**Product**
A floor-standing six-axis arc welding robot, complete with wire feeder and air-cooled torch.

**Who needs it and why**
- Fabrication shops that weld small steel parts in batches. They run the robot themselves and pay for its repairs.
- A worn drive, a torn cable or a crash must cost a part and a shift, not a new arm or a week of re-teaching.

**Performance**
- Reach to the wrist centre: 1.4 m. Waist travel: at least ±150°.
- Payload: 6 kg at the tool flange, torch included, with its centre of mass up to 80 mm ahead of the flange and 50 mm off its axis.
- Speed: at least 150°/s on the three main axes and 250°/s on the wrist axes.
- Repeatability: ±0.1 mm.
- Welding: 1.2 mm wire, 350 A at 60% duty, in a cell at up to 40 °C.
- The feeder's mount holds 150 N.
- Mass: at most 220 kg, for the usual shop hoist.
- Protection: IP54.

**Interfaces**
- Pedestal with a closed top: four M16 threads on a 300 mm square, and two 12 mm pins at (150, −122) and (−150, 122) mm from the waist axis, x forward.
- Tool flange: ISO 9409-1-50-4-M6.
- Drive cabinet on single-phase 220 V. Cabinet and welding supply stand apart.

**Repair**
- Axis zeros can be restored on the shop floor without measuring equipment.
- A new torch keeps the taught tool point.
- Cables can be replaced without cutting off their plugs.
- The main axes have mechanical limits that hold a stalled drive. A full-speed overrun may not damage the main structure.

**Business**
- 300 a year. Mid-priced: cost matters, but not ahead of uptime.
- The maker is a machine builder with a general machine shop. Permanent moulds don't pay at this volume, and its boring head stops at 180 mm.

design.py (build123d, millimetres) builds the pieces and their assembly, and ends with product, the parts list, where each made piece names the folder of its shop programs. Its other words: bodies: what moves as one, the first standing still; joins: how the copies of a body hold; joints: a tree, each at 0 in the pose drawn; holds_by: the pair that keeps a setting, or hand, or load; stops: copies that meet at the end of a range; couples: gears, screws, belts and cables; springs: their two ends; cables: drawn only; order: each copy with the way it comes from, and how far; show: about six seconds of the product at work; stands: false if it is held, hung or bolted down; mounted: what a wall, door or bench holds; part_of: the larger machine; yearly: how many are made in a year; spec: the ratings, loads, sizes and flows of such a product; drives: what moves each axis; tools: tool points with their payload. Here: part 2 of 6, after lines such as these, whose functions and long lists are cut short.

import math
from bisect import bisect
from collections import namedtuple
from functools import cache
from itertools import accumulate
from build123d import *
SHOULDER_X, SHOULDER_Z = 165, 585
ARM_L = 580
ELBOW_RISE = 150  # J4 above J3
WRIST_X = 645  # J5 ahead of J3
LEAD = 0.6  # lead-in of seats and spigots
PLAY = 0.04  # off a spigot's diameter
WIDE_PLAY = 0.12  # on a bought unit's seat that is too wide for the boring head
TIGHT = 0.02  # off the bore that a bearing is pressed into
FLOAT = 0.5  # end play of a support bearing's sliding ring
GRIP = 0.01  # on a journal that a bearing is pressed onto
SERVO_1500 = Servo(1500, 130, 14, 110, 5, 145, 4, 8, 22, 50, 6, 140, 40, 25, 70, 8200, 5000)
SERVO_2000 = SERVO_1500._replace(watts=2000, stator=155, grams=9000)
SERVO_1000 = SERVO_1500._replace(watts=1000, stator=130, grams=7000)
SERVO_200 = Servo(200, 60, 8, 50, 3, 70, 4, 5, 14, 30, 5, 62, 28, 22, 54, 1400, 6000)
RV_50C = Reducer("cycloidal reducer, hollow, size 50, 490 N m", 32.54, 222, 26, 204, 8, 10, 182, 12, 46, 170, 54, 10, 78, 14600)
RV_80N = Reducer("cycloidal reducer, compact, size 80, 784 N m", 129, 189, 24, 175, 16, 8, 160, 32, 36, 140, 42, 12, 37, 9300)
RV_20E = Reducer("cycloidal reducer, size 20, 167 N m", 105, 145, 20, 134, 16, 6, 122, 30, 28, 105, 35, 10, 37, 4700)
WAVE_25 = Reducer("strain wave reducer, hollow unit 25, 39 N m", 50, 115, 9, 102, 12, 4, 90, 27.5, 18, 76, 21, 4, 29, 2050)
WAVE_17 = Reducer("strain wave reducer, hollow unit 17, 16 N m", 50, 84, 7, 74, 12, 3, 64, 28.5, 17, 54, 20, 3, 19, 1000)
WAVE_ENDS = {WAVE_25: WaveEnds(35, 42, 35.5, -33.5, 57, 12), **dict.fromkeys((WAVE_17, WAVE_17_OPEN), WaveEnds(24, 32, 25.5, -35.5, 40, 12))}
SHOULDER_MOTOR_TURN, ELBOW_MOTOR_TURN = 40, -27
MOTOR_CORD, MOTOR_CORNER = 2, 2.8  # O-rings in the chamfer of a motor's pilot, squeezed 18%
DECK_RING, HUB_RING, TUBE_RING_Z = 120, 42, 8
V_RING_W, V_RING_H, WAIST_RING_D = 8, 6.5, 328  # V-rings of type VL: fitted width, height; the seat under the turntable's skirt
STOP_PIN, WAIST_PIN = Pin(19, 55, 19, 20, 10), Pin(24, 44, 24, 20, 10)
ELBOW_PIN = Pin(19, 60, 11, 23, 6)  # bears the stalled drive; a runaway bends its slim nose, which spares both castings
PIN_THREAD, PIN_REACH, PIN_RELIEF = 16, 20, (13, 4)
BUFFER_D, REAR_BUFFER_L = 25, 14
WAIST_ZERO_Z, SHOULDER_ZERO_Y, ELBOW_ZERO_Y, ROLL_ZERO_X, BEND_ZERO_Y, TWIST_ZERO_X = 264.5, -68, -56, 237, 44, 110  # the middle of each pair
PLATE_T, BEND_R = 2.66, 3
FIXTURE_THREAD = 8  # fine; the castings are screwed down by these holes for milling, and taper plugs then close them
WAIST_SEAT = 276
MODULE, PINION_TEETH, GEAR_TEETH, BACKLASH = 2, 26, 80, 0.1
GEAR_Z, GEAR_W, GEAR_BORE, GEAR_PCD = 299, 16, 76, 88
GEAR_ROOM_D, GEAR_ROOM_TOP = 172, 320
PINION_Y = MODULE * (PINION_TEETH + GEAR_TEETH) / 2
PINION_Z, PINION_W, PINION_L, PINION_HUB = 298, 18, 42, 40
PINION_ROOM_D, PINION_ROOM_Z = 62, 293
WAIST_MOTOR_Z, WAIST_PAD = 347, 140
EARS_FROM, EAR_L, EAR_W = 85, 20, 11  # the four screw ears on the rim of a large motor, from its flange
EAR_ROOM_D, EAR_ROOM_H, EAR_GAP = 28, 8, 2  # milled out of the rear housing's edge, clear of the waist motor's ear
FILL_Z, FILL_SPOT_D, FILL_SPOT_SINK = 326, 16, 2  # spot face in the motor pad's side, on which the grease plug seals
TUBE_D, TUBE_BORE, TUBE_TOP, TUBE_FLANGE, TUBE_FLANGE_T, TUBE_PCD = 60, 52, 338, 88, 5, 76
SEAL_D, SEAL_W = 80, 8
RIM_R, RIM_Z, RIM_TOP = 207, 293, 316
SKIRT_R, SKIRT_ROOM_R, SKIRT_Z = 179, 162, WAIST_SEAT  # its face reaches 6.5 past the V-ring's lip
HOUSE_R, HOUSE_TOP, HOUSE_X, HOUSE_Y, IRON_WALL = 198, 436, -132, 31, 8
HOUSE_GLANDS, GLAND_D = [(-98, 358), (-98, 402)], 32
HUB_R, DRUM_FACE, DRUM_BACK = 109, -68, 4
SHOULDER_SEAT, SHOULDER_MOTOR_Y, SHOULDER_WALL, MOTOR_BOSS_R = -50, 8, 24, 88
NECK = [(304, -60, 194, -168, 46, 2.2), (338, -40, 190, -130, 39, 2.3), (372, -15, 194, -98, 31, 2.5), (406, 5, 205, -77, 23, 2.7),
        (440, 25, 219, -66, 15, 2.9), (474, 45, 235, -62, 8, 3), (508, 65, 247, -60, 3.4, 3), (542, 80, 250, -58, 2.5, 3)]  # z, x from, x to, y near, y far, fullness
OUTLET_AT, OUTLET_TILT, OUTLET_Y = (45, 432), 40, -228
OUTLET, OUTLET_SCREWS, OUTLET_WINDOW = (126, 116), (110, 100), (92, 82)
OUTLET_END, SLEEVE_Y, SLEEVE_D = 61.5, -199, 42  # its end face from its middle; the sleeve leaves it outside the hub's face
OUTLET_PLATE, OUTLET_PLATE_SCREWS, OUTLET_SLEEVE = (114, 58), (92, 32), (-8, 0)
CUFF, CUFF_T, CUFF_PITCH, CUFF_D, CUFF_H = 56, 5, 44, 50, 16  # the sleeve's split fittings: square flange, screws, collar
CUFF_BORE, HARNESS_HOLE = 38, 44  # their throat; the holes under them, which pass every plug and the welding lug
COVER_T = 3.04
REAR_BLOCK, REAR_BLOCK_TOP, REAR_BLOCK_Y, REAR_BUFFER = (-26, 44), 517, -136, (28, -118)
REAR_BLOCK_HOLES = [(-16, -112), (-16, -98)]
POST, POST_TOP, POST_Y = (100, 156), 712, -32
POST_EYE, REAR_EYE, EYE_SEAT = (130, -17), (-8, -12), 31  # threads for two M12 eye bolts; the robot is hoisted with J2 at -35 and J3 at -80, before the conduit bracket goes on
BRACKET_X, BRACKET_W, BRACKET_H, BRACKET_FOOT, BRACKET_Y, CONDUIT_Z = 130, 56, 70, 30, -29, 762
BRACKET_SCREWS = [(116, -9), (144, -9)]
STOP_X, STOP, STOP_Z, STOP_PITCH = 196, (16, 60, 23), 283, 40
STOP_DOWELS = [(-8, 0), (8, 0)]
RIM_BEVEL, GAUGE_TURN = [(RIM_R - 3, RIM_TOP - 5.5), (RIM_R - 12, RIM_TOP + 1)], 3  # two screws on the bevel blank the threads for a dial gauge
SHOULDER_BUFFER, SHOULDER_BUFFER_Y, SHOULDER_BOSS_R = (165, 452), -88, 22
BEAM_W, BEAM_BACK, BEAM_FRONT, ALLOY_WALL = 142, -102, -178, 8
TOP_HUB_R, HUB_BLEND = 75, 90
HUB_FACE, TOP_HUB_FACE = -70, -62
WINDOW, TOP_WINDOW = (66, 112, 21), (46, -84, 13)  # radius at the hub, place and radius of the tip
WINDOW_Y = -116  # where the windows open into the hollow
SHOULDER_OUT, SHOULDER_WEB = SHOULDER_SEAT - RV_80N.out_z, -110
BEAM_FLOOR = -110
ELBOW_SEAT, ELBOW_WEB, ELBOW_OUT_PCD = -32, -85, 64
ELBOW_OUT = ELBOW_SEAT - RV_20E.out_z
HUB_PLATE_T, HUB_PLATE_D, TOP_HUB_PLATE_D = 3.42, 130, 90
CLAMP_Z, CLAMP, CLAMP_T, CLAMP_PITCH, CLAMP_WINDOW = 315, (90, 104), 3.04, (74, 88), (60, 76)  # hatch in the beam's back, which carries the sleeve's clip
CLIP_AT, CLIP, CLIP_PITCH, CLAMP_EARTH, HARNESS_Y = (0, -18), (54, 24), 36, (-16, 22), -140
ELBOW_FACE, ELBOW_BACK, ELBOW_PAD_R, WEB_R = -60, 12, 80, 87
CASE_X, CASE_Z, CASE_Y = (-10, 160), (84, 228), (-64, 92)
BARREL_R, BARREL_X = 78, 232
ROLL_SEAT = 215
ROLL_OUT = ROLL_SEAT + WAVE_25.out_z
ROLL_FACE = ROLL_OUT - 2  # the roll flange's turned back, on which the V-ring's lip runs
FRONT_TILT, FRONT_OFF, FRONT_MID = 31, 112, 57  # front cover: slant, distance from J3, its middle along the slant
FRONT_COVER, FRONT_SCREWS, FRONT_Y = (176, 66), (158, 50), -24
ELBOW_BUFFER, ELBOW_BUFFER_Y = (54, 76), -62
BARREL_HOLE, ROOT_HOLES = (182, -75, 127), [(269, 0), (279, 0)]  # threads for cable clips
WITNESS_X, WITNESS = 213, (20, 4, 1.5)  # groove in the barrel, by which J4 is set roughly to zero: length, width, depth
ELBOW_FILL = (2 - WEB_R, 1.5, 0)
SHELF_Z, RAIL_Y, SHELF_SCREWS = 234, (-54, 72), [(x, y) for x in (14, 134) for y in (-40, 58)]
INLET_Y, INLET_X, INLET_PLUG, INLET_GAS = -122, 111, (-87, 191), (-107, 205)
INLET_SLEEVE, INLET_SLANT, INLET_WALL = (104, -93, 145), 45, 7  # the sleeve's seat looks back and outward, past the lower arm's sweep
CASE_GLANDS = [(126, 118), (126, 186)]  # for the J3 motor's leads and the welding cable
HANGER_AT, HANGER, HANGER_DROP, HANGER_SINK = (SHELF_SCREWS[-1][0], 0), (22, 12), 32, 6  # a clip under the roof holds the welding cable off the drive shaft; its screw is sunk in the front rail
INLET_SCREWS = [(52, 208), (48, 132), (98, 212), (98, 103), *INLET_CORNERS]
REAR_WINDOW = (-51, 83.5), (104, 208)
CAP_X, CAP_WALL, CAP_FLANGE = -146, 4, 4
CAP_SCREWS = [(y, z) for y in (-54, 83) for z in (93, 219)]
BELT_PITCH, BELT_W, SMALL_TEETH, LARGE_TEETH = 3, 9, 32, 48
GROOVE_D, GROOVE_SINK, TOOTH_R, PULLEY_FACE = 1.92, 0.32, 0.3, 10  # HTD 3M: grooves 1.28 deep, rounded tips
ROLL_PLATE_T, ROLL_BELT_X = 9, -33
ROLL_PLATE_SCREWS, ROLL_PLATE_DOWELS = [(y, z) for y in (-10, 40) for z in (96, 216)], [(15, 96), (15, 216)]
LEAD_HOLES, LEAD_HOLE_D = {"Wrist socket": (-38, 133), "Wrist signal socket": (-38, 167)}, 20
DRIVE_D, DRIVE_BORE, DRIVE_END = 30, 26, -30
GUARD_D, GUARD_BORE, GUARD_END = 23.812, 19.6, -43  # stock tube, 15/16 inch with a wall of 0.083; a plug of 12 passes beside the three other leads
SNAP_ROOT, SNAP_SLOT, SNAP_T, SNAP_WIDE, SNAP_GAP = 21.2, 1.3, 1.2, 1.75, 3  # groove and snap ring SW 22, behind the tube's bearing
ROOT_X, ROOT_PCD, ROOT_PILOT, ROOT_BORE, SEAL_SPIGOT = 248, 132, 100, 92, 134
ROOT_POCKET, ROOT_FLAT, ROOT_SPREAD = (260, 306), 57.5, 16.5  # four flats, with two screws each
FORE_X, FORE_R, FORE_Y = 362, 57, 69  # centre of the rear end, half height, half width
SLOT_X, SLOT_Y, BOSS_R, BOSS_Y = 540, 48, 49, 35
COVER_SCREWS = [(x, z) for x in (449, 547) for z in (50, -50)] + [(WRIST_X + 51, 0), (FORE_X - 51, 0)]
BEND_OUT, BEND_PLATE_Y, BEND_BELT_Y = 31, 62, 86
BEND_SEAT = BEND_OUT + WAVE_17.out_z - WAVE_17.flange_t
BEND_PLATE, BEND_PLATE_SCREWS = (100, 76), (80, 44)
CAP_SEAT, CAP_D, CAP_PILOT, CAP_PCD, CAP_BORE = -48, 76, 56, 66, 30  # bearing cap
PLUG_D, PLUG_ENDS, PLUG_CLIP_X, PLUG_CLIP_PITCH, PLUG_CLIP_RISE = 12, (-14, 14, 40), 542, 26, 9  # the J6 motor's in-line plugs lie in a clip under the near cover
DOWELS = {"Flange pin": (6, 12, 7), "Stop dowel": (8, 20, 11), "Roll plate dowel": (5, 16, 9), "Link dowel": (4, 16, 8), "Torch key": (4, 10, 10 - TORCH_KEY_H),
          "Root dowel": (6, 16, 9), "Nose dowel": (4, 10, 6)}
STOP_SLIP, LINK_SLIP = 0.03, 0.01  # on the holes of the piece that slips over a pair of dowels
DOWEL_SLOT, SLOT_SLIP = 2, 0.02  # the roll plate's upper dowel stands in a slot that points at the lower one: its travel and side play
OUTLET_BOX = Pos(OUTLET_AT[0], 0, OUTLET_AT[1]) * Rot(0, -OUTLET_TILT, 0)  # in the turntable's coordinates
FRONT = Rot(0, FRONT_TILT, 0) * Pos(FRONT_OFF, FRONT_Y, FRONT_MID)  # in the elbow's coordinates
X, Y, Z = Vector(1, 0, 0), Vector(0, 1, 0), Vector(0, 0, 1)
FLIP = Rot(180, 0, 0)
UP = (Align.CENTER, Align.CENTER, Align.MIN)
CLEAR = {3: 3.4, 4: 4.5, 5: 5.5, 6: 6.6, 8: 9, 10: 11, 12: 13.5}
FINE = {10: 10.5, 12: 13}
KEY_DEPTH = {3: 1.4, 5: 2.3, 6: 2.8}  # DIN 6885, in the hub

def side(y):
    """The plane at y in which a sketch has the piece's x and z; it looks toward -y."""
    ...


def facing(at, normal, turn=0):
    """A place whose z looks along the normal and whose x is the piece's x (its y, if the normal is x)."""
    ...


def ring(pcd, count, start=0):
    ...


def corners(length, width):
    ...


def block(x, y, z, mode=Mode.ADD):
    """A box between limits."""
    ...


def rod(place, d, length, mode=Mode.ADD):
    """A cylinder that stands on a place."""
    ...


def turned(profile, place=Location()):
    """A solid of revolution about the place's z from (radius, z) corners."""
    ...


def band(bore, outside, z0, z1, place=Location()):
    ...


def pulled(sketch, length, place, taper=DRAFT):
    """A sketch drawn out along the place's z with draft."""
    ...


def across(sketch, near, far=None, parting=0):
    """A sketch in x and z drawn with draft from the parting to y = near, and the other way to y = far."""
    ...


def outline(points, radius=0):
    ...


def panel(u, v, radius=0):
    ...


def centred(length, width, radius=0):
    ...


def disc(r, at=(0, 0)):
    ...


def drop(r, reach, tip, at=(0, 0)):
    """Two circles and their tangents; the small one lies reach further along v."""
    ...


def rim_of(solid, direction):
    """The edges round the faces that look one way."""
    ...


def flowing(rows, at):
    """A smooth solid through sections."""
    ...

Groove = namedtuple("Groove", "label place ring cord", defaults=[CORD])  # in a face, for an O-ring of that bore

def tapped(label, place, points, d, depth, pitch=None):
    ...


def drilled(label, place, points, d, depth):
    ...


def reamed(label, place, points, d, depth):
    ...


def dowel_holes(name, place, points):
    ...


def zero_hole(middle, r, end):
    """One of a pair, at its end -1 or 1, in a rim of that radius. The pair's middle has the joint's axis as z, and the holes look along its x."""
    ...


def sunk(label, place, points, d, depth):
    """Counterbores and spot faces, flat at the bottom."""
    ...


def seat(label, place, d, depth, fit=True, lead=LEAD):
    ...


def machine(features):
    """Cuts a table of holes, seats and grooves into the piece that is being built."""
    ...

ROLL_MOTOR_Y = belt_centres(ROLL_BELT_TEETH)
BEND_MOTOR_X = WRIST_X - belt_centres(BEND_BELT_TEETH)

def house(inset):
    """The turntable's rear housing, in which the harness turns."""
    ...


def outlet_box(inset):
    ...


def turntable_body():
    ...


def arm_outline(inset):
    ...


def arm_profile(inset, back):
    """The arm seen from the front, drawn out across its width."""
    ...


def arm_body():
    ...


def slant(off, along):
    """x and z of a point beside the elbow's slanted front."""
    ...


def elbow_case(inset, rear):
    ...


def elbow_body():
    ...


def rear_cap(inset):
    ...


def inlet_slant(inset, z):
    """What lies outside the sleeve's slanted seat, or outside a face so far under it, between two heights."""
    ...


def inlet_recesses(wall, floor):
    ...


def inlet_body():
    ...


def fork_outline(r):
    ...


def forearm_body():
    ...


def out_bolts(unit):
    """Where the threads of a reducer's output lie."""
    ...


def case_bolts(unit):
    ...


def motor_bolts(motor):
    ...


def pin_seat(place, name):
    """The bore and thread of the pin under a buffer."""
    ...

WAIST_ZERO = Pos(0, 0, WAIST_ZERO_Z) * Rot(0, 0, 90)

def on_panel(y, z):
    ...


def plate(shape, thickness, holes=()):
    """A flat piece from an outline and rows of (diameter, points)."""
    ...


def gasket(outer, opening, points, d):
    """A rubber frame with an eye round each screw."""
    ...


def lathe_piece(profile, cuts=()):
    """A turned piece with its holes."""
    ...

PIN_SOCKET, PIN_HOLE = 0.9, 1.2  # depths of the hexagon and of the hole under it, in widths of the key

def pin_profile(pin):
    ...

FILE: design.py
def pin_piece(pin):
    with BuildPart() as part:
        add(turned(pin_profile(pin)))
        add(band(PIN_RELIEF[0], pin.d, -PIN_RELIEF[1], 0), mode=Mode.SUBTRACT)
        machine([drilled("socket hole", Pos(0, 0, pin.length), [(0, 0)], pin.key, PIN_HOLE * pin.key)])
        with BuildSketch(Plane.XY.offset(pin.length)):
            RegularPolygon(pin.key / 2 + 0.05, 6, major_radius=False)
        extrude(amount=-PIN_SOCKET * pin.key, mode=Mode.SUBTRACT)
    return part.part


def make_stop_pin():
    return pin_piece(STOP_PIN)


def make_elbow_pin():
    return pin_piece(ELBOW_PIN)


def make_waist_pin():
    return pin_piece(WAIST_PIN)


# Waist drive

def spur(teeth):
    """Involute teeth, the first on +x."""
    pitch, angle = MODULE * teeth / 2, math.radians(20)
    base, root, tip = pitch * math.cos(angle), pitch - 1.25 * MODULE, pitch + MODULE
    roll = lambda r: math.tan(a := math.acos(min(base / r, 1))) - a
    half = lambda r: (math.pi * MODULE - 2 * BACKLASH) / (4 * pitch) + roll(pitch) - roll(r)
    at = lambda r, a: (r * math.cos(a), r * math.sin(a))
    radii, edges = [root, (max(base, root) + pitch) / 2, pitch + MODULE / 4, tip], []
    for k in range(teeth):
        mid, step = 2 * math.pi * k / teeth, 2 * math.pi / teeth
        for s in (-1, 1):
            edges.append(Edge.make_spline([Vector(*at(r, mid + s * half(r))) for r in radii]))
        edges.append(Edge.make_line(at(tip, mid - half(tip)), at(tip, mid + half(tip))))
        edges.append(Edge.make_line(at(root, mid + half(root)), at(root, mid + step - half(root))))
    return Face(Wire(edges))


GEAR_RECESS = seat("recess for the screw heads", Pos(0, 0, GEAR_W), GEAR_PCD + 12, 5.5, False)
GEAR_CUTS = [drilled("screw holes", Pos(0, 0, GEAR_W - GEAR_RECESS.depth), ring(GEAR_PCD, 6), CLEAR[5], GEAR_W - GEAR_RECESS.depth)]


def make_centre_gear():
    with BuildPart() as gear:
        extrude(spur(GEAR_TEETH), amount=GEAR_W, dir=(0, 0, 1))
        machine([seat("bore", facing((0, 0, 0), -Z), GEAR_BORE, GEAR_W), GEAR_RECESS, *GEAR_CUTS])
    return gear.part


def keyway(motor, z0, z1):
    block((0, motor.shaft / 2 + KEY_DEPTH[motor.key]), (-motor.key / 2, motor.key / 2), (z0, z1), Mode.SUBTRACT)


PINION_SCREW_Z = 31
PINION_CUTS = [tapped("set screw thread", facing((0, PINION_HUB / 2, PINION_SCREW_Z), Y), [(0, 0)], 6, PINION_HUB / 2 - 8)]


def make_pinion():
    with BuildPart() as pinion:
        extrude(spur(PINION_TEETH), amount=PINION_W, dir=(0, 0, 1))
        rod(Pos(0, 0, PINION_W), PINION_HUB, PINION_L - PINION_W)
        machine([seat("bore", Pos(0, 0, PINION_L), SERVO_1500.shaft, PINION_L), *PINION_CUTS])
        keyway(SERVO_1500, 0, PINION_L)
    return pinion.part


# Turntable

WAIST_UNIT = facing((0, 0, WAIST_SEAT), -Z)
WAIST_MOTOR = Pos(0, PINION_Y, WAIST_MOTOR_Z)
EAR_ROOM = WAIST_MOTOR * Pos(0, (EAR_ROOM_D - SERVO_1500.frame - EAR_L) / 2 - EAR_GAP, EARS_FROM - EAR_GAP + EAR_ROOM_H)
SHOULDER_UNIT = facing((SHOULDER_X, SHOULDER_SEAT, SHOULDER_Z), -Y)
SHOULDER_BACK = facing((SHOULDER_X, SHOULDER_MOTOR_Y, SHOULDER_Z), Y, -SHOULDER_MOTOR_TURN)
OUTLET_FACE = OUTLET_BOX * facing((0, OUTLET_Y, 0), -Y)
OUTLET_MOUTH = OUTLET_BOX * facing((OUTLET_END, SLEEVE_Y, 0), X, 90)
OUTLET_HOLE, CUFF_SCREWS = OUTLET_MOUTH * Pos(*OUTLET_SLEEVE), corners(CUFF_PITCH, CUFF_PITCH)
STOP_FACE = facing((STOP_X, 0, STOP_Z), X)
SHOULDER_STOP = facing((SHOULDER_BUFFER[0], SHOULDER_BUFFER_Y, SHOULDER_BUFFER[1]), -Y)
REAR_STOP = Pos(*REAR_BUFFER, REAR_BLOCK_TOP)
WAIST_FILL = facing((0, PINION_Y + WAIST_PAD / 2 - FILL_SPOT_SINK, FILL_Z), Y)
FIXTURE_THREADS = tapped("fixture threads", Pos(0, 0, RIM_TOP - 1.5), [(-112, 82), (112, 82)], FIXTURE_THREAD, 12.5, 1)
SHOULDER_ZERO, ELBOW_ZERO = (facing((0, y, 0), Y, 180) for y in (SHOULDER_ZERO_Y, ELBOW_ZERO_Y))
SHOULDER_PLUGS = ring(148, 2)
BEVEL_LOW, BEVEL_HIGH = (Vector(r, 0, z) for r, z in RIM_BEVEL)
GAUGE_SEATS = [Rot(0, 0, s * GAUGE_TURN) * facing(0.6 * BEVEL_LOW + 0.4 * BEVEL_HIGH, Y.cross(BEVEL_HIGH - BEVEL_LOW).normalized()) for s in (-1, 1)]
STOP_SCREWS = [(-STOP_PITCH / 2, 0), (STOP_PITCH / 2, 0)]
TURNTABLE_CUTS = [
    seat("seat of the waist reducer", WAIST_UNIT, RV_50C.body + WIDE_PLAY, RV_50C.depth + 1),
    seat("seal seat", facing((0, 0, GEAR_ROOM_TOP), -Z), SEAL_D, SEAL_W),
    tapped("waist reducer threads", WAIST_UNIT, case_bolts(RV_50C), 10, 20),
    seat("pilot of the waist motor", WAIST_MOTOR, SERVO_1500.pilot, SERVO_1500.pilot_h + 1, lead=MOTOR_CORNER),
    tapped("waist motor threads", WAIST_MOTOR, motor_bolts(SERVO_1500), 8, 17),
    seat("room for the motor's ear", EAR_ROOM, EAR_ROOM_D, EAR_ROOM_H, False),
    sunk("rear buffer seat", REAR_STOP * Pos(0, 0, 4), [(0, 0)], BUFFER_D + 1, 4),
    tapped("rear buffer thread", REAR_STOP, [(0, 0)], 6, 12),
    tapped("clip threads", Pos(0, 0, REAR_BLOCK_TOP + 2.5), REAR_BLOCK_HOLES, 5, 10),
    seat("eye bolt seat", Pos(*REAR_EYE, REAR_BLOCK_TOP + 5), EYE_SEAT, 5, False),
    tapped("rear eye bolt thread", Pos(*REAR_EYE, REAR_BLOCK_TOP), [(0, 0)], 12, 22),
    tapped("front eye bolt thread", Pos(*POST_EYE, POST_TOP), [(0, 0)], 12, 22),
    tapped("bracket threads", Pos(0, 0, POST_TOP), BRACKET_SCREWS, 5, 10),
    seat("room for the flange", SHOULDER_UNIT * Pos(0, 0, SHOULDER_SEAT - DRUM_FACE), RV_80N.od + 2, SHOULDER_SEAT - DRUM_FACE, False),
    seat("seat of the shoulder reducer", SHOULDER_UNIT, RV_80N.body, RV_80N.depth + 2),
    tapped("shoulder reducer threads", SHOULDER_UNIT, case_bolts(RV_80N), 8, 18),
    seat("stop pin seat", SHOULDER_STOP * Pos(0, 0, 2.5), 2 * SHOULDER_BOSS_R, 2.5, False),
    *pin_seat(SHOULDER_STOP, "Shoulder buffer"),
    tapped("outlet cover threads", OUTLET_FACE, corners(*OUTLET_SCREWS), 4, 8),
    seat("pilot of the shoulder motor", SHOULDER_BACK, SERVO_2000.pilot, SHOULDER_WALL, lead=MOTOR_CORNER),
    tapped("shoulder motor threads", SHOULDER_BACK, motor_bolts(SERVO_2000), 8, 13),
    tapped("shoulder grease ports", SHOULDER_BACK, SHOULDER_PLUGS, 10, SHOULDER_WALL, 1),
    sunk("grease plug seat", WAIST_FILL * Pos(0, 0, FILL_SPOT_SINK), [(0, 0)], FILL_SPOT_D, FILL_SPOT_SINK),
    tapped("waist grease port", WAIST_FILL, [(0, 0)], 10, 20 - FILL_SPOT_SINK, 1),
    tapped("gland threads", facing((0, HOUSE_Y, 0), Y), [(x, -z) for x, z in HOUSE_GLANDS], GLAND_D, IRON_WALL, 1.5),
    tapped("stop threads", STOP_FACE, STOP_SCREWS, 6, 16),
    dowel_holes("Stop dowel", STOP_FACE, STOP_DOWELS),
    zero_hole(WAIST_ZERO, SKIRT_R + 0.5, 1),
    zero_hole(Pos(SHOULDER_X, 0, SHOULDER_Z) * SHOULDER_ZERO, HUB_R, 1),
    *[tapped("gauge thread", place, [(0, 0)], 6, 10) for place in GAUGE_SEATS],
    sunk("harness hole", OUTLET_HOLE, [(0, 0)], HARNESS_HOLE, OUTLET_END - OUTLET_WINDOW[0] / 2 + 1),
    *[tapped("sleeve fitting threads", OUTLET_HOLE, pair, 4, 8) for pair in (CUFF_SCREWS[:2], CUFF_SCREWS[2:])],
    tapped("outlet plate threads", OUTLET_MOUTH, corners(*OUTLET_PLATE_SCREWS), 4, 8),
]


@cache
def turntable_room():
    """Rear housing, outlet box and neck, open to one another."""
    wall = IRON_WALL + 1
    rows = [(max(z, RIM_TOP + 1), x0 + wall, x1 - wall, near + wall + 3 * (z < 380), max(far - wall, 1), n) for z, x0, x1, near, far, n in NECK[:5]]
    rows[0] = (rows[0][0], -40, 182, -138, 33, 2.25)
    with BuildPart() as room:
        add(house(IRON_WALL))
        add(flowing(rows, Plane((0, 0, 0), Z, Y)))
        add(outlet_box(IRON_WALL))
        rod(Pos(0, 0, RIM_Z), GEAR_ROOM_D + 2 * wall + 4, TUBE_TOP - 4 - RIM_Z, Mode.SUBTRACT)
        with BuildSketch(Plane(OUTLET_FACE * Pos(0, 0, -15))):
            RectangleRounded(*OUTLET_WINDOW, 10)
        extrude(amount=45)
        rod(Pos(0, 0, RIM_TOP), TUBE_D + 4, 30)
        add(turned([(0, SKIRT_Z - 30), (SKIRT_ROOM_R, SKIRT_Z - 30), (SKIRT_ROOM_R, RIM_Z + 4), (SKIRT_ROOM_R - 5, RIM_Z + 9), (122, RIM_Z + 9), (117, RIM_Z + 4), (117, SKIRT_Z - 10),
                    (GEAR_ROOM_D / 2, SKIRT_Z - 10), (GEAR_ROOM_D / 2, GEAR_ROOM_TOP), (0, GEAR_ROOM_TOP)]))
        rod(Pos(0, PINION_Y, RIM_Z - 5), PINION_ROOM_D + 2 * wall, 20, Mode.SUBTRACT)
        rod(Pos(0, 0, SKIRT_Z), GEAR_ROOM_D, GEAR_ROOM_TOP - SKIRT_Z)
        rod(Pos(0, PINION_Y, PINION_ROOM_Z), PINION_ROOM_D, 85)
        rod(Pos(0, PINION_Y, GEAR_ROOM_TOP - 3), SERVO_1500.pilot - 8, 45)
    return room.part


def motor_pad():
    return panel((-WAIST_PAD / 2 - 20, WAIST_PAD / 2 + 10), (HOUSE_Y + 4, PINION_Y + WAIST_PAD / 2 + 12), 10)


def make_turntable():
    with BuildPart() as table:
        add(turntable_body())
        add(turntable_room(), mode=Mode.SUBTRACT)
        with BuildSketch(Plane.XY.offset(WAIST_MOTOR_Z)):
            add(motor_pad())
        extrude(amount=10, mode=Mode.SUBTRACT)
        block((POST[0] - 5, POST[1] + 5), (-50, 20), (POST_TOP, POST_TOP + 5), Mode.SUBTRACT)
        block((0, RIM_R), (-60, 60), (SKIRT_Z - 5, SKIRT_Z), Mode.SUBTRACT)
        block((STOP_X, RIM_R + 5), (-60, 60), (SKIRT_Z - 5, RIM_Z - 1), Mode.SUBTRACT)
        with Locations(OUTLET_MOUTH * Pos(0, 3)):
            Box(160, OUTLET_PLATE[1] + 10, 24, align=UP, mode=Mode.SUBTRACT)
        machine([FIXTURE_THREADS, *TURNTABLE_CUTS])
    return table.part


STOP_CUTS = [sunk("counterbores", Pos(0, 0, STOP[0]), STOP_SCREWS, 11, 5), drilled("screw holes", Pos(0, 0, STOP[0]), STOP_SCREWS, CLEAR[6], STOP[0]),
             reamed("dowel holes", FLIP, STOP_DOWELS, DOWELS["Stop dowel"][0] + STOP_SLIP, 10)]


def stop_outline():
    return panel((-STOP[1] / 2, STOP[1] / 2), (8 - STOP[2], 8), 6)


def make_waist_stop():
    with BuildPart() as stop:
        extrude(stop_outline(), amount=STOP[0])
        machine(STOP_CUTS)
    return stop.part


def outlet_outline():
    return centred(OUTLET[0] - 1, OUTLET[1], 8)


def make_outlet_cover():
    return plate(outlet_outline(), COVER_T, [(CLEAR[4], corners(*OUTLET_SCREWS))])


def make_outlet_gasket():
    return gasket(outlet_outline(), centred(OUTLET_WINDOW[0] + 10, OUTLET_WINDOW[1] + 10, 16), corners(*OUTLET_SCREWS), 4)


def make_outlet_plate():
    return plate(centred(*OUTLET_PLATE, 2), PLATE_T, [(CLEAR[4], [*corners(*OUTLET_PLATE_SCREWS), *[(x + OUTLET_SLEEVE[0], y) for x, y in CUFF_SCREWS]]), (HARNESS_HOLE, [OUTLET_SLEEVE])])


def angle_piece(width, foot, height, thickness, radius):
    """Bent sheet: the foot lies on z = 0 and runs to -x; the upright's outer face is x = 0."""
    with BuildPart() as part:
        with BuildSketch(side(width / 2)) as bend:
            Polygon((-foot, 0), (0, 0), (0, height), (-thickness, height), (-thickness, thickness), (-foot, thickness), align=None)
            fillet([v for v in bend.vertices() if abs(v.X) + abs(v.Y) < 0.01], radius + thickness)
            fillet([v for v in bend.vertices() if abs(v.X + thickness) + abs(v.Y - thickness) < 0.01], radius)
        extrude(amount=width)
    return part.part


BRACKET_HOLES = [(BRACKET_Y - y, x - BRACKET_X) for x, y in BRACKET_SCREWS]
COUPLING_FACE, COUPLING_SCREWS = facing((0, 0, CONDUIT_Z - POST_TOP), X), [(-20, 0), (-8, 0)]


def make_conduit_bracket():
    with BuildPart() as bracket:
        add(angle_piece(BRACKET_W, BRACKET_FOOT, BRACKET_H, PLATE_T, BEND_R))
        machine([drilled("screw holes", Pos(0, 0, PLATE_T), BRACKET_HOLES, CLEAR[5], PLATE_T),
                 drilled("coupling screw holes", COUPLING_FACE, COUPLING_SCREWS, CLEAR[4], PLATE_T)])
    return bracket.part


# Lower arm

ARM_LOW, ARM_TOP = facing((0, SHOULDER_OUT, 0), Y), facing((0, ELBOW_OUT, ARM_L), Y)
LOW_WEB, TOP_WEB = facing((0, SHOULDER_WEB, 0), -Y), facing((0, ELBOW_WEB, ARM_L), -Y)
BEAM_REAR = facing((0, BEAM_BACK + 1, CLAMP_Z), Y)
CLAMP_SCREWS, BEAM_WALL = corners(*CLAMP_PITCH), BEAM_BACK + 1 - BEAM_FLOOR
CLIP_SCREWS = [(CLIP_AT[0] + s * CLIP_PITCH / 2, CLIP_AT[1]) for s in (-1, 1)]
HUB_GROOVES = [Groove("O-ring groove", place, HUB_RING) for place in (ARM_LOW, ARM_TOP)]
ARM_CUTS = [
    *HUB_GROOVES,
    seat("pilot of the shoulder reducer", ARM_LOW * Pos(0, 0, 4), RV_80N.out_d, 4),
    seat("pilot of the elbow reducer", facing((0, TOP_HUB_FACE, ARM_L), Y), RV_20E.out_d, TOP_HUB_FACE - ELBOW_OUT),
    drilled("shoulder screw holes", ARM_LOW, out_bolts(RV_80N), CLEAR[12], SHOULDER_OUT - SHOULDER_WEB),
    drilled("elbow screw holes", ARM_TOP, out_bolts(RV_20E), CLEAR[10], ELBOW_OUT - ELBOW_WEB),
    tapped("clamp threads", BEAM_REAR, CLAMP_SCREWS, 5, BEAM_WALL),
    zero_hole(SHOULDER_ZERO, HUB_R, -1),
    zero_hole(Pos(0, 0, ARM_L) * ELBOW_ZERO, TOP_HUB_R, -1),
    seat("seat of the shoulder plate", LOW_WEB * Pos(0, 0, 2), HUB_PLATE_D + 1, 2, False),
    seat("seat of the elbow plate", TOP_WEB * Pos(0, 0, 2), TOP_HUB_PLATE_D + 1, 2, False),
]
DRAIN_BOSS, DRAIN_POCKET = (16, 2), (26, 6)  # across and high
ARM_DRAINS = [tapped("grease drain", web * Pos(0, 0, DRAIN_BOSS[1]), [(0, 0)], 10, 14, 1) for web in (LOW_WEB, TOP_WEB)]


@cache
def arm_room():
    """The hollow of beam and hubs, and the two windows."""
    floor = [(670, -96), (500, -96), (400, BEAM_FLOOR), (200, BEAM_FLOOR), (140, SHOULDER_WEB - 2), (-125, SHOULDER_WEB - 2)]
    with BuildPart() as room:
        add(across(arm_outline(ALLOY_WALL), BEAM_FRONT - 5, -80, BEAM_BACK))
        add(arm_profile(ALLOY_WALL, floor), mode=Mode.INTERSECT)
        fillet(rim_of(room, -Y), 3)
        rod(TOP_WEB * Pos(0, 0, 2), 2 * (TOP_HUB_R - 11), 16)
        for shape in (drop(*WINDOW), drop(*TOP_WINDOW, (0, ARM_L))):
            with BuildSketch(side(WINDOW_Y)):
                add(shape)
            extrude(amount=90)
    return room.part


def skirt_room():
    """In the lower hub, round the reducer's flange and screws."""
    r, deep = RV_80N.od / 2 + 3.5, HUB_FACE - SHOULDER_OUT - 4
    return turned([(0, 1), (r + 0.5, 1), (r, 3 - deep), (r - 3, -deep), (0, -deep)], facing((0, HUB_FACE, 0), Y))


def drain_pockets():
    """They gather the grease behind each reducer."""
    r, deep = DRAIN_POCKET[0] / 2, DRAIN_POCKET[1]
    return [turned([(0, -deep), (r - 2, -deep), (r, 8), (0, 8)], place) for place in (ARM_LOW, ARM_TOP)]


def clamp_window():
    return centred(*CLAMP_WINDOW, 7)


def make_lower_arm():
    with BuildPart() as arm:
        add(arm_body())
        add([arm_room(), skirt_room(), *drain_pockets()], mode=Mode.SUBTRACT)
        with BuildSketch(Plane(BEAM_REAR)):
            add(clamp_window())
        extrude(amount=-BEAM_WALL, mode=Mode.SUBTRACT)
        machine(ARM_CUTS)
        for web in (LOW_WEB, TOP_WEB):
            rod(web, *DRAIN_BOSS)
        machine(ARM_DRAINS)
    return arm.part


def make_shoulder_plate():
    return plate(disc(HUB_PLATE_D / 2), HUB_PLATE_T, [(FINE[12], out_bolts(RV_80N)), (DRAIN_BOSS[0] + 1, [(0, 0)])])


def make_elbow_plate():
    return plate(disc(TOP_HUB_PLATE_D / 2), HUB_PLATE_T, [(FINE[10], out_bolts(RV_20E)), (DRAIN_BOSS[0] + 1, [(0, 0)])])


def make_sleeve_clamp():
    return plate(centred(*CLAMP, 6), CLAMP_T, [(CLEAR[5], [*CLAMP_SCREWS, *CLIP_SCREWS, CLAMP_EARTH])])


# Elbow

ELBOW_UNIT = facing((0, ELBOW_SEAT, 0), -Y)
ELBOW_REAR = facing((0, ELBOW_BACK, 0), Y, -ELBOW_MOTOR_TURN)
ROLL_UNIT = facing((ROLL_SEAT, 0, ELBOW_RISE), X)
CASE_REAR = facing((CASE_X[0], 0, 0), -X) * Rot(0, 0, 180)  # x is -y, y is z
FRONT_FACE = FRONT * facing((0, 0, 0), X, 90)
INLET_PAD = facing((0, CASE_Y[0], 0), -Y)
ELBOW_STOP = facing((ELBOW_BUFFER[0], ELBOW_BUFFER_Y, ELBOW_BUFFER[1]), -Y)
CASE_GLANDS_AT = [facing((x, CASE_Y[1], z), Y) for x, z in CASE_GLANDS]
ROLL_ZERO, RING_SHOULDER = facing((ROLL_ZERO_X, 0, 0), X, 180), facing((ROLL_FACE - V_RING_W, 0, ELBOW_RISE), X)
ELBOW_PORT, WITNESS_FLOOR = facing(ELBOW_FILL, -X), facing((WITNESS_X, WITNESS[2] - BARREL_R, ELBOW_RISE), -Y)
INLET_WINDOW = (100, 143), (116, 206)
CASE_ROOF = CASE_Z[1] - ALLOY_WALL
ELBOW_CUTS = [
    seat("room for the flange", facing((0, ELBOW_FACE, 0), -Y), RV_20E.od + 2, ELBOW_SEAT - ELBOW_FACE, False),
    seat("seat of the elbow reducer", ELBOW_UNIT, RV_20E.body, RV_20E.depth + 2),
    tapped("elbow reducer threads", ELBOW_UNIT, case_bolts(RV_20E), 6, 12),
    seat("stop pin seat", ELBOW_STOP * Pos(0, 0, 2.5), BUFFER_D + 12, 2.5, False),
    *pin_seat(ELBOW_STOP, "Buffer"),
    zero_hole(ELBOW_ZERO, WEB_R, 1),
    zero_hole(Pos(0, 0, ELBOW_RISE) * ROLL_ZERO, BARREL_R, -1),
    tapped("clip thread", facing(BARREL_HOLE, -Y), [(0, 0)], 5, 6),
    sunk("grease plug seat", ELBOW_PORT * Pos(0, 0, 3), [(0, 0)], 15, 3),
    tapped("grease port", ELBOW_PORT, [(0, 0)], 10, 3 - ELBOW_FILL[0] - SERVO_1000.pilot / 2, 1),
    tapped("inlet box threads", INLET_PAD, INLET_SCREWS, 4, 10),
    seat("pilot of the elbow motor", ELBOW_REAR, SERVO_1000.pilot, ELBOW_BACK, lead=MOTOR_CORNER),
    tapped("elbow motor threads", ELBOW_REAR, motor_bolts(SERVO_1000), 8, 17),
    *[tapped("gland thread", place, [(0, 0)], GLAND_D, ALLOY_WALL, 1.5) for place in CASE_GLANDS_AT],
    seat("room for the roll flange", facing((BARREL_X, 0, ELBOW_RISE), X), WAVE_25.od + 3, BARREL_X - ROLL_SEAT, False),
    seat("seat of the roll reducer", ROLL_UNIT, WAVE_25.body, 28),
    tapped("roll reducer threads", ROLL_UNIT, case_bolts(WAVE_25), 4, 9),
    drilled("push-out holes", ROLL_UNIT, ring(WAVE_25.pcd, 4, 45), 5.5, 28),
    tapped("rear plate threads", CASE_REAR, [on_panel(*p) for p in ROLL_PLATE_SCREWS], 5, 9),
    dowel_holes("Roll plate dowel", CASE_REAR, [on_panel(*p) for p in ROLL_PLATE_DOWELS]),
    tapped("rear cap threads", CASE_REAR, [on_panel(*p) for p in CAP_SCREWS], 4, 7),
    tapped("shelf threads", Pos(0, 0, SHELF_Z), SHELF_SCREWS, 8, 18),
    sunk("hanger counterbore", Pos(0, 0, SHELF_Z), [HANGER_AT], 10, HANGER_SINK),
    drilled("hanger screw hole", Pos(0, 0, SHELF_Z), [HANGER_AT], CLEAR[5], SHELF_Z - CASE_ROOF + 1),
    tapped("front cover threads", FRONT_FACE, corners(*FRONT_SCREWS), 4, 8),
]

@cache
def elbow_room():
    """Case, barrel and web, with their openings."""
    inside = FRONT_OFF - ALLOY_WALL - 1
    web = outline([slant(inside, 9), slant(inside, 124), (slant(inside, 124)[0], CASE_Z[0] + 20), (78, CASE_Z[0] + 20)], 4)
    with BuildPart() as room:
        add(elbow_case(ALLOY_WALL, CASE_X[0] + 16))
        add(across(web, ELBOW_FACE + ALLOY_WALL, ELBOW_BACK - 2 - ALLOY_WALL))
        add(turned([(0, 125), (46, 125), (BARREL_R - 10, 168), (BARREL_R - 10, 182), (BARREL_R - 16, 188), (0, 188)], facing((0, 0, ELBOW_RISE), X)))
        with BuildSketch(Plane.YZ.offset(CASE_X[0] - 30)):
            add(panel(*REAR_WINDOW, 3))
        extrude(amount=55)
        with BuildSketch(side(-45)):
            add(panel(*INLET_WINDOW, 6))
        extrude(amount=45)
        with BuildSketch(Plane(FRONT_FACE * Pos(14, 0, -12))):
            RectangleRounded(104, 32, 8)
        extrude(amount=42)
    return room.part


def inlet_seat():
    return panel((28, 156), (CASE_Z[0] + 1, SHELF_Z), 10)


def witness_groove():
    return centred(*WITNESS[:2], 1.8)


def make_elbow_housing():
    with BuildPart() as housing:
        add(elbow_body())
        add(elbow_room(), mode=Mode.SUBTRACT)
        block((-20, 160), (-70, 90), (SHELF_Z, SHELF_Z + 5), Mode.SUBTRACT)
        block((CASE_X[0] - 30, CASE_X[0]), (-100, 120), (CASE_Z[0] - 1, SHELF_Z), Mode.SUBTRACT)
        with BuildSketch(Plane(INLET_PAD)):
            add(inlet_seat())
        extrude(amount=20, mode=Mode.SUBTRACT)
        with Locations(FRONT_FACE * Pos(-9, 0)):
            Box(FRONT_COVER[0] + 20, 100, 5, align=UP, mode=Mode.SUBTRACT)
        add(band(SEAL_SPIGOT, 2 * BARREL_R + 2, 0, V_RING_W, RING_SHOULDER), mode=Mode.SUBTRACT)
        with BuildSketch(Plane(WITNESS_FLOOR)):
            add(witness_groove())
        extrude(amount=WITNESS[2] + 1, mode=Mode.SUBTRACT)
        machine(ELBOW_CUTS)
    return housing.part


def make_front_cover():
    return plate(centred(*FRONT_COVER, 3), COVER_T, [(CLEAR[4], corners(*FRONT_SCREWS))])


def make_front_gasket():
    return gasket(centred(*FRONT_COVER, 3), centred(FRONT_COVER[0] - 32, FRONT_COVER[1] - 26, 10), corners(*FRONT_SCREWS), 4)


INLET_REAR = facing((INLET_X, 0, 0), -X) * Rot(0, 0, 180)  # x is -y, y is z
INLET_MOUTH = Pos(*INLET_SLEEVE) * Rot(0, 0, INLET_SLANT) * facing((0, 0, 0), -X, 180)  # x runs outward, y is z
INLET_THREADS = {"Feeder plug": (INLET_PLUG, 16, 1.5, 22), "Gas fitting": (INLET_GAS, 12, 1.5, 17)}  # place, thread, pitch, spot face
INLET_CUTS = [drilled("screw holes", INLET_PAD * Pos(0, 0, 6), INLET_SCREWS, CLEAR[4], 6), seat("harness hole", INLET_MOUTH, HARNESS_HOLE, INLET_WALL + 1, False),
              tapped("sleeve fitting threads", INLET_MOUTH, CUFF_SCREWS, 4, INLET_WALL)]
for name, (at, d, pitch, face) in INLET_THREADS.items():
    INLET_CUTS += [sunk(f"{name.lower()} seat", INLET_REAR * Pos(0, 0, 3), [on_panel(*at)], face, 3), tapped(f"{name.lower()} thread", INLET_REAR, [on_panel(*at)], d, 7, pitch)]


def inlet_room():
    with BuildPart() as part:
        for y, points in ((CASE_Y[0] + 4, [(INLET_X + 5, 102), (148, 102), (146, 217), (INLET_X + 5, 217)]), (INLET_Y + 5, [(INLET_X + 6.5, 109), (138, 109), (142, 212), (INLET_X + 6.5, 212)])):
            with BuildSketch(side(y)):
                add(outline(points, 3))
        loft()
        fillet(rim_of(part, -Y), 2.5)
        add(across(panel((72, 125), (INLET_SLEEVE[2] - 26, INLET_SLEEVE[2] + 26), 3), INLET_Y + 14, None, CASE_Y[0] + 4))
        add([inlet_slant(INLET_WALL, (100, INLET_SLEEVE[2] + CUFF / 2 + 7.5)), *inlet_recesses(5, CASE_Y[0] + 5)], mode=Mode.SUBTRACT)
    return part.part


def cuff_seat():
    return centred(CUFF + 2, CUFF + 2, 6.5)


def make_inlet_box():
    with BuildPart() as box:
        add(inlet_body())
        add(inlet_room(), mode=Mode.SUBTRACT)
        with BuildSketch(Plane(INLET_MOUTH)):
            add(cuff_seat())
        extrude(amount=CUFF_T, mode=Mode.SUBTRACT)
        machine(INLET_CUTS)
    return box.part


CAP_FACE = CASE_REAR * Pos(0, 0, ROLL_PLATE_T)
CAP_CUTS = [drilled("screw holes", CAP_FACE * Rot(180, 0, 0), [(-y, -z) for y, z in CAP_SCREWS], CLEAR[4], CAP_FLANGE)]


def case_outline():
    return panel((-CASE_Y[1] + 1, -CASE_Y[0] - 2), (CASE_Z[0] + 1, CASE_Z[1] - 1), 8)


@cache
def cap_body():
    with BuildPart() as body:
        add(rear_cap(0))
        add(pulled(case_outline(), CAP_FLANGE, CAP_FACE, 3))
    return body.part


def make_rear_cap():
    with BuildPart() as cap:
        add(cap_body())
        add(rear_cap(CAP_WALL), mode=Mode.SUBTRACT)
        machine(CAP_CUTS)
    return cap.part


def make_cap_gasket():
    return gasket(case_outline(), panel((-85, 56), (90, 222), 40), [on_panel(*p) for p in CAP_SCREWS], 4)


# Roll drive

ROLL_BEARING, TUBE_BEARING, BEND_BEARING = (30, 42, 7), (22, 34, 7), (40, 52, 7)  # ISO 15, series 18
TENSION = 3  # travel of a belt motor
ROLL_PLATE_CUTS = [
    seat("bearing seat", facing((0, ELBOW_RISE, 0), -Z), ROLL_BEARING[1] + TIGHT, ROLL_BEARING[2] + FLOAT),
    seat("shaft hole", facing((0, ELBOW_RISE, 0), -Z), ROLL_BEARING[1] - 4, ROLL_PLATE_T, False),
    tapped("socket threads", FLIP, [(-y, -z) for y, z in LEAD_HOLES.values()], LEAD_HOLE_D, ROLL_PLATE_T, 1.5),
    reamed("dowel hole", FLIP, [(-y, -z) for y, z in ROLL_PLATE_DOWELS[:1]], DOWELS["Roll plate dowel"][0], ROLL_PLATE_T),
    drilled("screw holes", facing((0, 0, 0), -Z), [(-y, -z) for y, z in ROLL_PLATE_SCREWS], CLEAR[5], ROLL_PLATE_T),
    drilled("cap screw holes", facing((0, 0, 0), -Z), [(-y, -z) for y, z in CAP_SCREWS], CLEAR[4], ROLL_PLATE_T),
]


def roll_slots():
    with BuildSketch() as slots:
        with Locations((-ROLL_MOTOR_Y, ELBOW_RISE)):
            SlotCenterToCenter(TENSION, SERVO_200.pilot + 0.2)
            with Locations(*motor_bolts(SERVO_200)):
                SlotCenterToCenter(TENSION, CLEAR[5])
    return slots.sketch


def dowel_slot():
    with BuildSketch() as slot:
        with Locations(on_panel(*ROLL_PLATE_DOWELS[1])):
            SlotCenterToCenter(DOWEL_SLOT, DOWELS["Roll plate dowel"][0] + SLOT_SLIP, rotation=90)
    return slot.sketch


def make_roll_plate():
    with BuildPart() as part:
        extrude(case_outline(), amount=ROLL_PLATE_T)
        extrude(roll_slots(), amount=ROLL_PLATE_T, mode=Mode.SUBTRACT)
        extrude(dowel_slot(), amount=ROLL_PLATE_T, mode=Mode.SUBTRACT)
        machine(ROLL_PLATE_CUTS)
    return part.part


ROLL_IN = ROLL_SEAT + WAVE_ENDS[WAVE_25].input_z
DRIVE_SEAT, DRIVE_JOURNAL = (DRIVE_D - TIGHT) / 2, (DRIVE_D + GRIP) / 2  # under the pulley; under the bearing, whose outer ring slides in the plate
DRIVE_STEP = CASE_X[0] - ROLL_BEARING[2] + 0.2
DRIVE_PROFILE = [(DRIVE_BORE / 2, DRIVE_END), (DRIVE_SEAT - LEAD, DRIVE_END), (DRIVE_SEAT, DRIVE_END + LEAD), (DRIVE_SEAT, DRIVE_STEP), (DRIVE_JOURNAL, DRIVE_STEP + 0.3), (DRIVE_JOURNAL, CASE_X[0]),
                 (16.5, CASE_X[0]), (16.5, CASE_X[0] + 4), (14.7, CASE_X[0] + 10), (14.7, ROLL_IN - 5), (24, ROLL_IN - 5), (24, ROLL_IN + 3), (21 + LEAD, ROLL_IN + 3), (21, ROLL_IN + 3 - LEAD), (21, ROLL_IN), (DRIVE_BORE / 2, ROLL_IN)]
DRIVE_CUTS = [drilled("flange holes", Pos(0, 0, ROLL_IN), ring(WAVE_ENDS[WAVE_25].input_pcd, 6), CLEAR[3], 5)]
DRIVE_FLAT, ROLL_PULLEY_SCREW_X = 14.3, -23.3


def make_drive_shaft():
    with BuildPart() as shaft:
        add(lathe_piece(DRIVE_PROFILE, DRIVE_CUTS))
        block((DRIVE_FLAT, DRIVE_D), (-10, 10), (ROLL_PULLEY_SCREW_X - 4, ROLL_PULLEY_SCREW_X + 4), Mode.SUBTRACT)  # flat for the pulley's set screw
    return shaft.part


def pulley_r(teeth):
    return teeth * BELT_PITCH / (2 * math.pi) - 0.38  # over the teeth, HTD 3M


@cache
def toothed(teeth):
    """The section of HTD 3M pulley bar, with a groove on +x."""
    r = pulley_r(teeth)
    with BuildSketch() as sketch:
        Circle(r)
        with PolarLocations(r - GROOVE_SINK, teeth):
            Circle(GROOVE_D / 2, mode=Mode.SUBTRACT)
        fillet([v for v in sketch.vertices() if abs(math.hypot(v.X, v.Y) - r) < 0.01], TOOTH_R)
    return sketch.sketch


def grooves(teeth, width):
    """What lies outside a pulley's teeth."""
    with BuildPart() as gaps:
        with BuildSketch(Plane.XY.offset(-width / 2)):
            Circle(pulley_r(teeth) + 3)
            add(toothed(teeth), mode=Mode.SUBTRACT)
        extrude(amount=width)
    return gaps.part


def large_pulley(profile, cuts):
    with BuildPart() as pulley:
        add(lathe_piece(profile, cuts))
        add(grooves(LARGE_TEETH, PULLEY_FACE), mode=Mode.SUBTRACT)
    return pulley.part


LARGE_R = pulley_r(LARGE_TEETH)
ROLL_PULLEY_END = ROLL_BELT_X - CASE_X[0] + ROLL_BEARING[2]  # against the bearing's inner ring
PULLEY_SEAT_R, PULLEY_FLOOR = (TUBE_BEARING[1] - TIGHT) / 2, PULLEY_FACE / 2 - TUBE_BEARING[2]  # holds the guard tube's bearing
ROLL_PULLEY_PROFILE = [(DRIVE_D / 2, PULLEY_FLOOR), (PULLEY_SEAT_R, PULLEY_FLOOR), (PULLEY_SEAT_R, PULLEY_FACE / 2 - LEAD), (PULLEY_SEAT_R + LEAD, PULLEY_FACE / 2), (LARGE_R, PULLEY_FACE / 2),
                       (LARGE_R, -PULLEY_FACE / 2), (20.5, -PULLEY_FACE / 2), (20.5, ROLL_PULLEY_END + 2.5), (16.5, ROLL_PULLEY_END + 2.5),
                       (16.5, ROLL_PULLEY_END), (DRIVE_D / 2 + LEAD, ROLL_PULLEY_END), (DRIVE_D / 2, ROLL_PULLEY_END + LEAD)]
ROLL_PULLEY_CUTS = [tapped("set screw thread", facing((20.5, 0, ROLL_BELT_X - ROLL_PULLEY_SCREW_X), X), [(0, 0)], 4, 7)]
BEND_IN = BEND_OUT + WAVE_17.out_z - WAVE_ENDS[WAVE_17].input_z
BEND_PULLEY_SEAT = BEND_IN - BEND_BELT_Y
BEND_PULLEY_PROFILE = [(9.5, PULLEY_FACE / 2), (LARGE_R, PULLEY_FACE / 2), (LARGE_R, -PULLEY_FACE / 2), (16 + LEAD, -PULLEY_FACE / 2), (16, LEAD - PULLEY_FACE / 2), (16, BEND_PULLEY_SEAT), (9.5, BEND_PULLEY_SEAT)]
BEND_PULLEY_CUTS = [drilled("screw holes", Pos(0, 0, PULLEY_FACE / 2), ring(WAVE_ENDS[WAVE_17].input_pcd, 6), CLEAR[3], PULLEY_FACE / 2 - BEND_PULLEY_SEAT)]


def make_roll_pulley():
    return large_pulley(ROLL_PULLEY_PROFILE, ROLL_PULLEY_CUTS)


def make_bend_pulley():
    return large_pulley(BEND_PULLEY_PROFILE, BEND_PULLEY_CUTS)


GUARD_SEAT = ROOT_X + 3
GUARD_HOLE, BOND = 22, 0.05  # its front end is bonded into the roll flange
GUARD_NECKS = ROLL_BELT_X - PULLEY_FLOOR + FLOAT, ROLL_OUT + 2
SNAP_X = ROLL_BELT_X - PULLEY_FACE / 2 - FLOAT - SNAP_SLOT
GUARD_JOURNAL, GUARD_SPIGOT = (TUBE_BEARING[0] - TIGHT) / 2, GUARD_HOLE / 2 - BOND
GUARD_PROFILE = [(GUARD_BORE / 2, GUARD_END + 0.4), (GUARD_BORE / 2 + 0.4, GUARD_END), (GUARD_JOURNAL - 0.4, GUARD_END), (GUARD_JOURNAL, GUARD_END + 1.5), (GUARD_JOURNAL, GUARD_NECKS[0]), (GUARD_D / 2, GUARD_NECKS[0]),
                 (GUARD_D / 2, GUARD_NECKS[1]), (GUARD_SPIGOT, GUARD_NECKS[1]), (GUARD_SPIGOT, GUARD_SEAT - 1.5), (GUARD_SPIGOT - 0.4, GUARD_SEAT), (GUARD_BORE / 2 + 0.4, GUARD_SEAT), (GUARD_BORE / 2, GUARD_SEAT - 0.4)]


def make_roll_tube():
    with BuildPart() as tube:  # guards the wrist's leads in the spinning shaft
        add(lathe_piece(GUARD_PROFILE))
        add(band(SNAP_ROOT, GUARD_D, SNAP_X, SNAP_X + SNAP_SLOT), mode=Mode.SUBTRACT)
    return tube.part


ROOT_BOLTS = [p for turn in (45 - ROOT_SPREAD, 45 + ROOT_SPREAD) for p in ring(ROOT_PCD, 4, turn)]
ROLL_FLANGE_PROFILE = [(GUARD_HOLE / 2, GUARD_SEAT - LEAD), (GUARD_HOLE / 2 + LEAD, GUARD_SEAT), (ROOT_PILOT / 2 - LEAD, GUARD_SEAT), ((ROOT_PILOT - PLAY) / 2, GUARD_SEAT - LEAD), ((ROOT_PILOT - PLAY) / 2, ROOT_X), (BARREL_R - 0.6, ROOT_X), (BARREL_R, ROOT_X - 0.6),
                       (BARREL_R, ROLL_FACE + 0.4), (BARREL_R - 0.4, ROLL_FACE), (WAVE_25.out_d / 2 + 0.4, ROLL_FACE),
                       (WAVE_25.out_d / 2, ROLL_OUT - 1.6), (WAVE_25.out_d / 2, ROLL_OUT), (19, ROLL_OUT), (19, ROLL_OUT + 2), (GUARD_HOLE / 2, ROLL_OUT + 2)]
ROLL_FLANGE_GRIP, ROOT_DOWEL = 11, [(ROOT_PCD / 2, 0)]
ROLL_FLANGE_CUTS = [sunk("counterbores", Pos(0, 0, GUARD_SEAT), out_bolts(WAVE_25), 8, GUARD_SEAT - ROLL_OUT - ROLL_FLANGE_GRIP),
                    drilled("screw holes", Pos(0, 0, GUARD_SEAT), out_bolts(WAVE_25), CLEAR[4], GUARD_SEAT - ROLL_OUT),
                    tapped("forearm threads", Pos(0, 0, ROOT_X), ROOT_BOLTS, 6, ROOT_X - ROLL_FACE),
                    dowel_holes("Root dowel", Pos(0, 0, ROOT_X), ROOT_DOWEL)]


def make_roll_flange():
    return lathe_piece(ROLL_FLANGE_PROFILE, ROLL_FLANGE_CUTS)


# Forearm

ROOT_FACE = facing((ROOT_X, 0, 0), -X)
NEAR_FACE, FAR_FACE = facing((0, -FORE_Y, 0), -Y), facing((0, FORE_Y, 0), Y)
BEND_FACE = facing((WRIST_X, BEND_SEAT, 0), Y)
BEARING_FACE = facing((WRIST_X, CAP_SEAT, 0), -Y)
BEND_PLATE_AT = facing((BEND_MOTOR_X, BEND_PLATE_Y, 0), Y)
BEND_ZERO = facing((0, BEND_ZERO_Y, 0), Y, -90)
FOREARM_CUTS = [
    seat("pilot of the roll flange", ROOT_FACE, ROOT_PILOT, 4),
    drilled("root screw holes", ROOT_FACE, ROOT_BOLTS, CLEAR[6], ROOT_POCKET[0] - ROOT_X),
    seat("room for the bend reducer", facing((WRIST_X, FORE_Y, 0), Y), WAVE_17.od + 2, FORE_Y - BEND_SEAT, False),
    seat("seat of the bend reducer", BEND_FACE, WAVE_17.body, 12),
    tapped("bend reducer threads", BEND_FACE, case_bolts(WAVE_17), 3, 11),
    tapped("motor plate threads", BEND_PLATE_AT, corners(*BEND_PLATE_SCREWS), 4, 10),
    tapped("far cover threads", FAR_FACE, COVER_SCREWS, 4, 8),
    seat("room for the bearing cap", facing((WRIST_X, -FORE_Y, 0), -Y), CAP_D + 2, FORE_Y + CAP_SEAT, False),
    seat("seat of the bearing cap", BEARING_FACE, CAP_PILOT, 16),
    tapped("bearing cap threads", BEARING_FACE, ring(CAP_PCD, 4, 45), 4, 8),
    tapped("near cover threads", NEAR_FACE, COVER_SCREWS, 4, 8),
    tapped("clip threads", facing((0, 0.5 - BARREL_R, 0), -Y), ROOT_HOLES, 4, 8),
    tapped("plug clip thread", NEAR_FACE, [(PLUG_CLIP_X, 0)], 4, 10),
    reamed("dowel hole", ROOT_FACE, ROOT_DOWEL, DOWELS["Root dowel"][0], 8),
    zero_hole(ROLL_ZERO, BARREL_R, 1),
    zero_hole(Pos(WRIST_X, 0, 0) * BEND_ZERO, FORE_R + 1, 1),
]


@cache
def forearm_room():
    """Neck and motor bay, open on both sides."""
    with BuildPart() as room:
        with BuildSketch(side(FORE_Y + 25)):
            add(fork_outline(FORE_R - 7))
            add(panel((0, SLOT_X - 8), (7 - FORE_R, FORE_R - 7), 4), mode=Mode.INTERSECT)
        extrude(amount=2 * FORE_Y + 50)
        block((BEND_MOTOR_X - 56, SLOT_X), (BEND_PLATE_Y - 10, BEND_PLATE_Y + 2), (-FORE_R, FORE_R), Mode.SUBTRACT)  # wall under the motor plate
        with BuildSketch(Plane(BEND_PLATE_AT * Pos(0, 0, 5))):
            RectangleRounded(SERVO_200.frame + 8, SERVO_200.frame + 6, 4)
        extrude(amount=-20)
        for x, z in COVER_SCREWS:
            for s in (1, -1):
                if x < SLOT_X:
                    rod(facing((x, s * (FORE_Y - 15), z), s * Y), 13, 19, Mode.SUBTRACT)
        add(turned([(0, ROOT_X - 30), (ROOT_BORE / 2, ROOT_X - 30), (ROOT_BORE / 2, FORE_X), (0, FORE_X)], facing((0, 0, 0), X)))
    return room.part


def plate_pocket():
    return panel((-BEND_PLATE[0] / 2 - 2, BEND_PLATE[0] / 2 + 1), (-BEND_PLATE[1] / 2 - 2, BEND_PLATE[1] / 2 + 2), 7)


def make_forearm():
    with BuildPart() as forearm:
        add(forearm_body())
        add(forearm_room(), mode=Mode.SUBTRACT)
        with BuildSketch(Plane(BEND_PLATE_AT)):
            add(plate_pocket())
        extrude(amount=FORE_Y - BEND_PLATE_Y, mode=Mode.SUBTRACT)
        with Locations(*[Rot(45 + 90 * k, 0, 0) for k in range(4)]):
            block(ROOT_POCKET, (-BARREL_R, BARREL_R), (ROOT_FLAT, BARREL_R + 2), Mode.SUBTRACT)
        machine(FOREARM_CUTS)
    return forearm.part
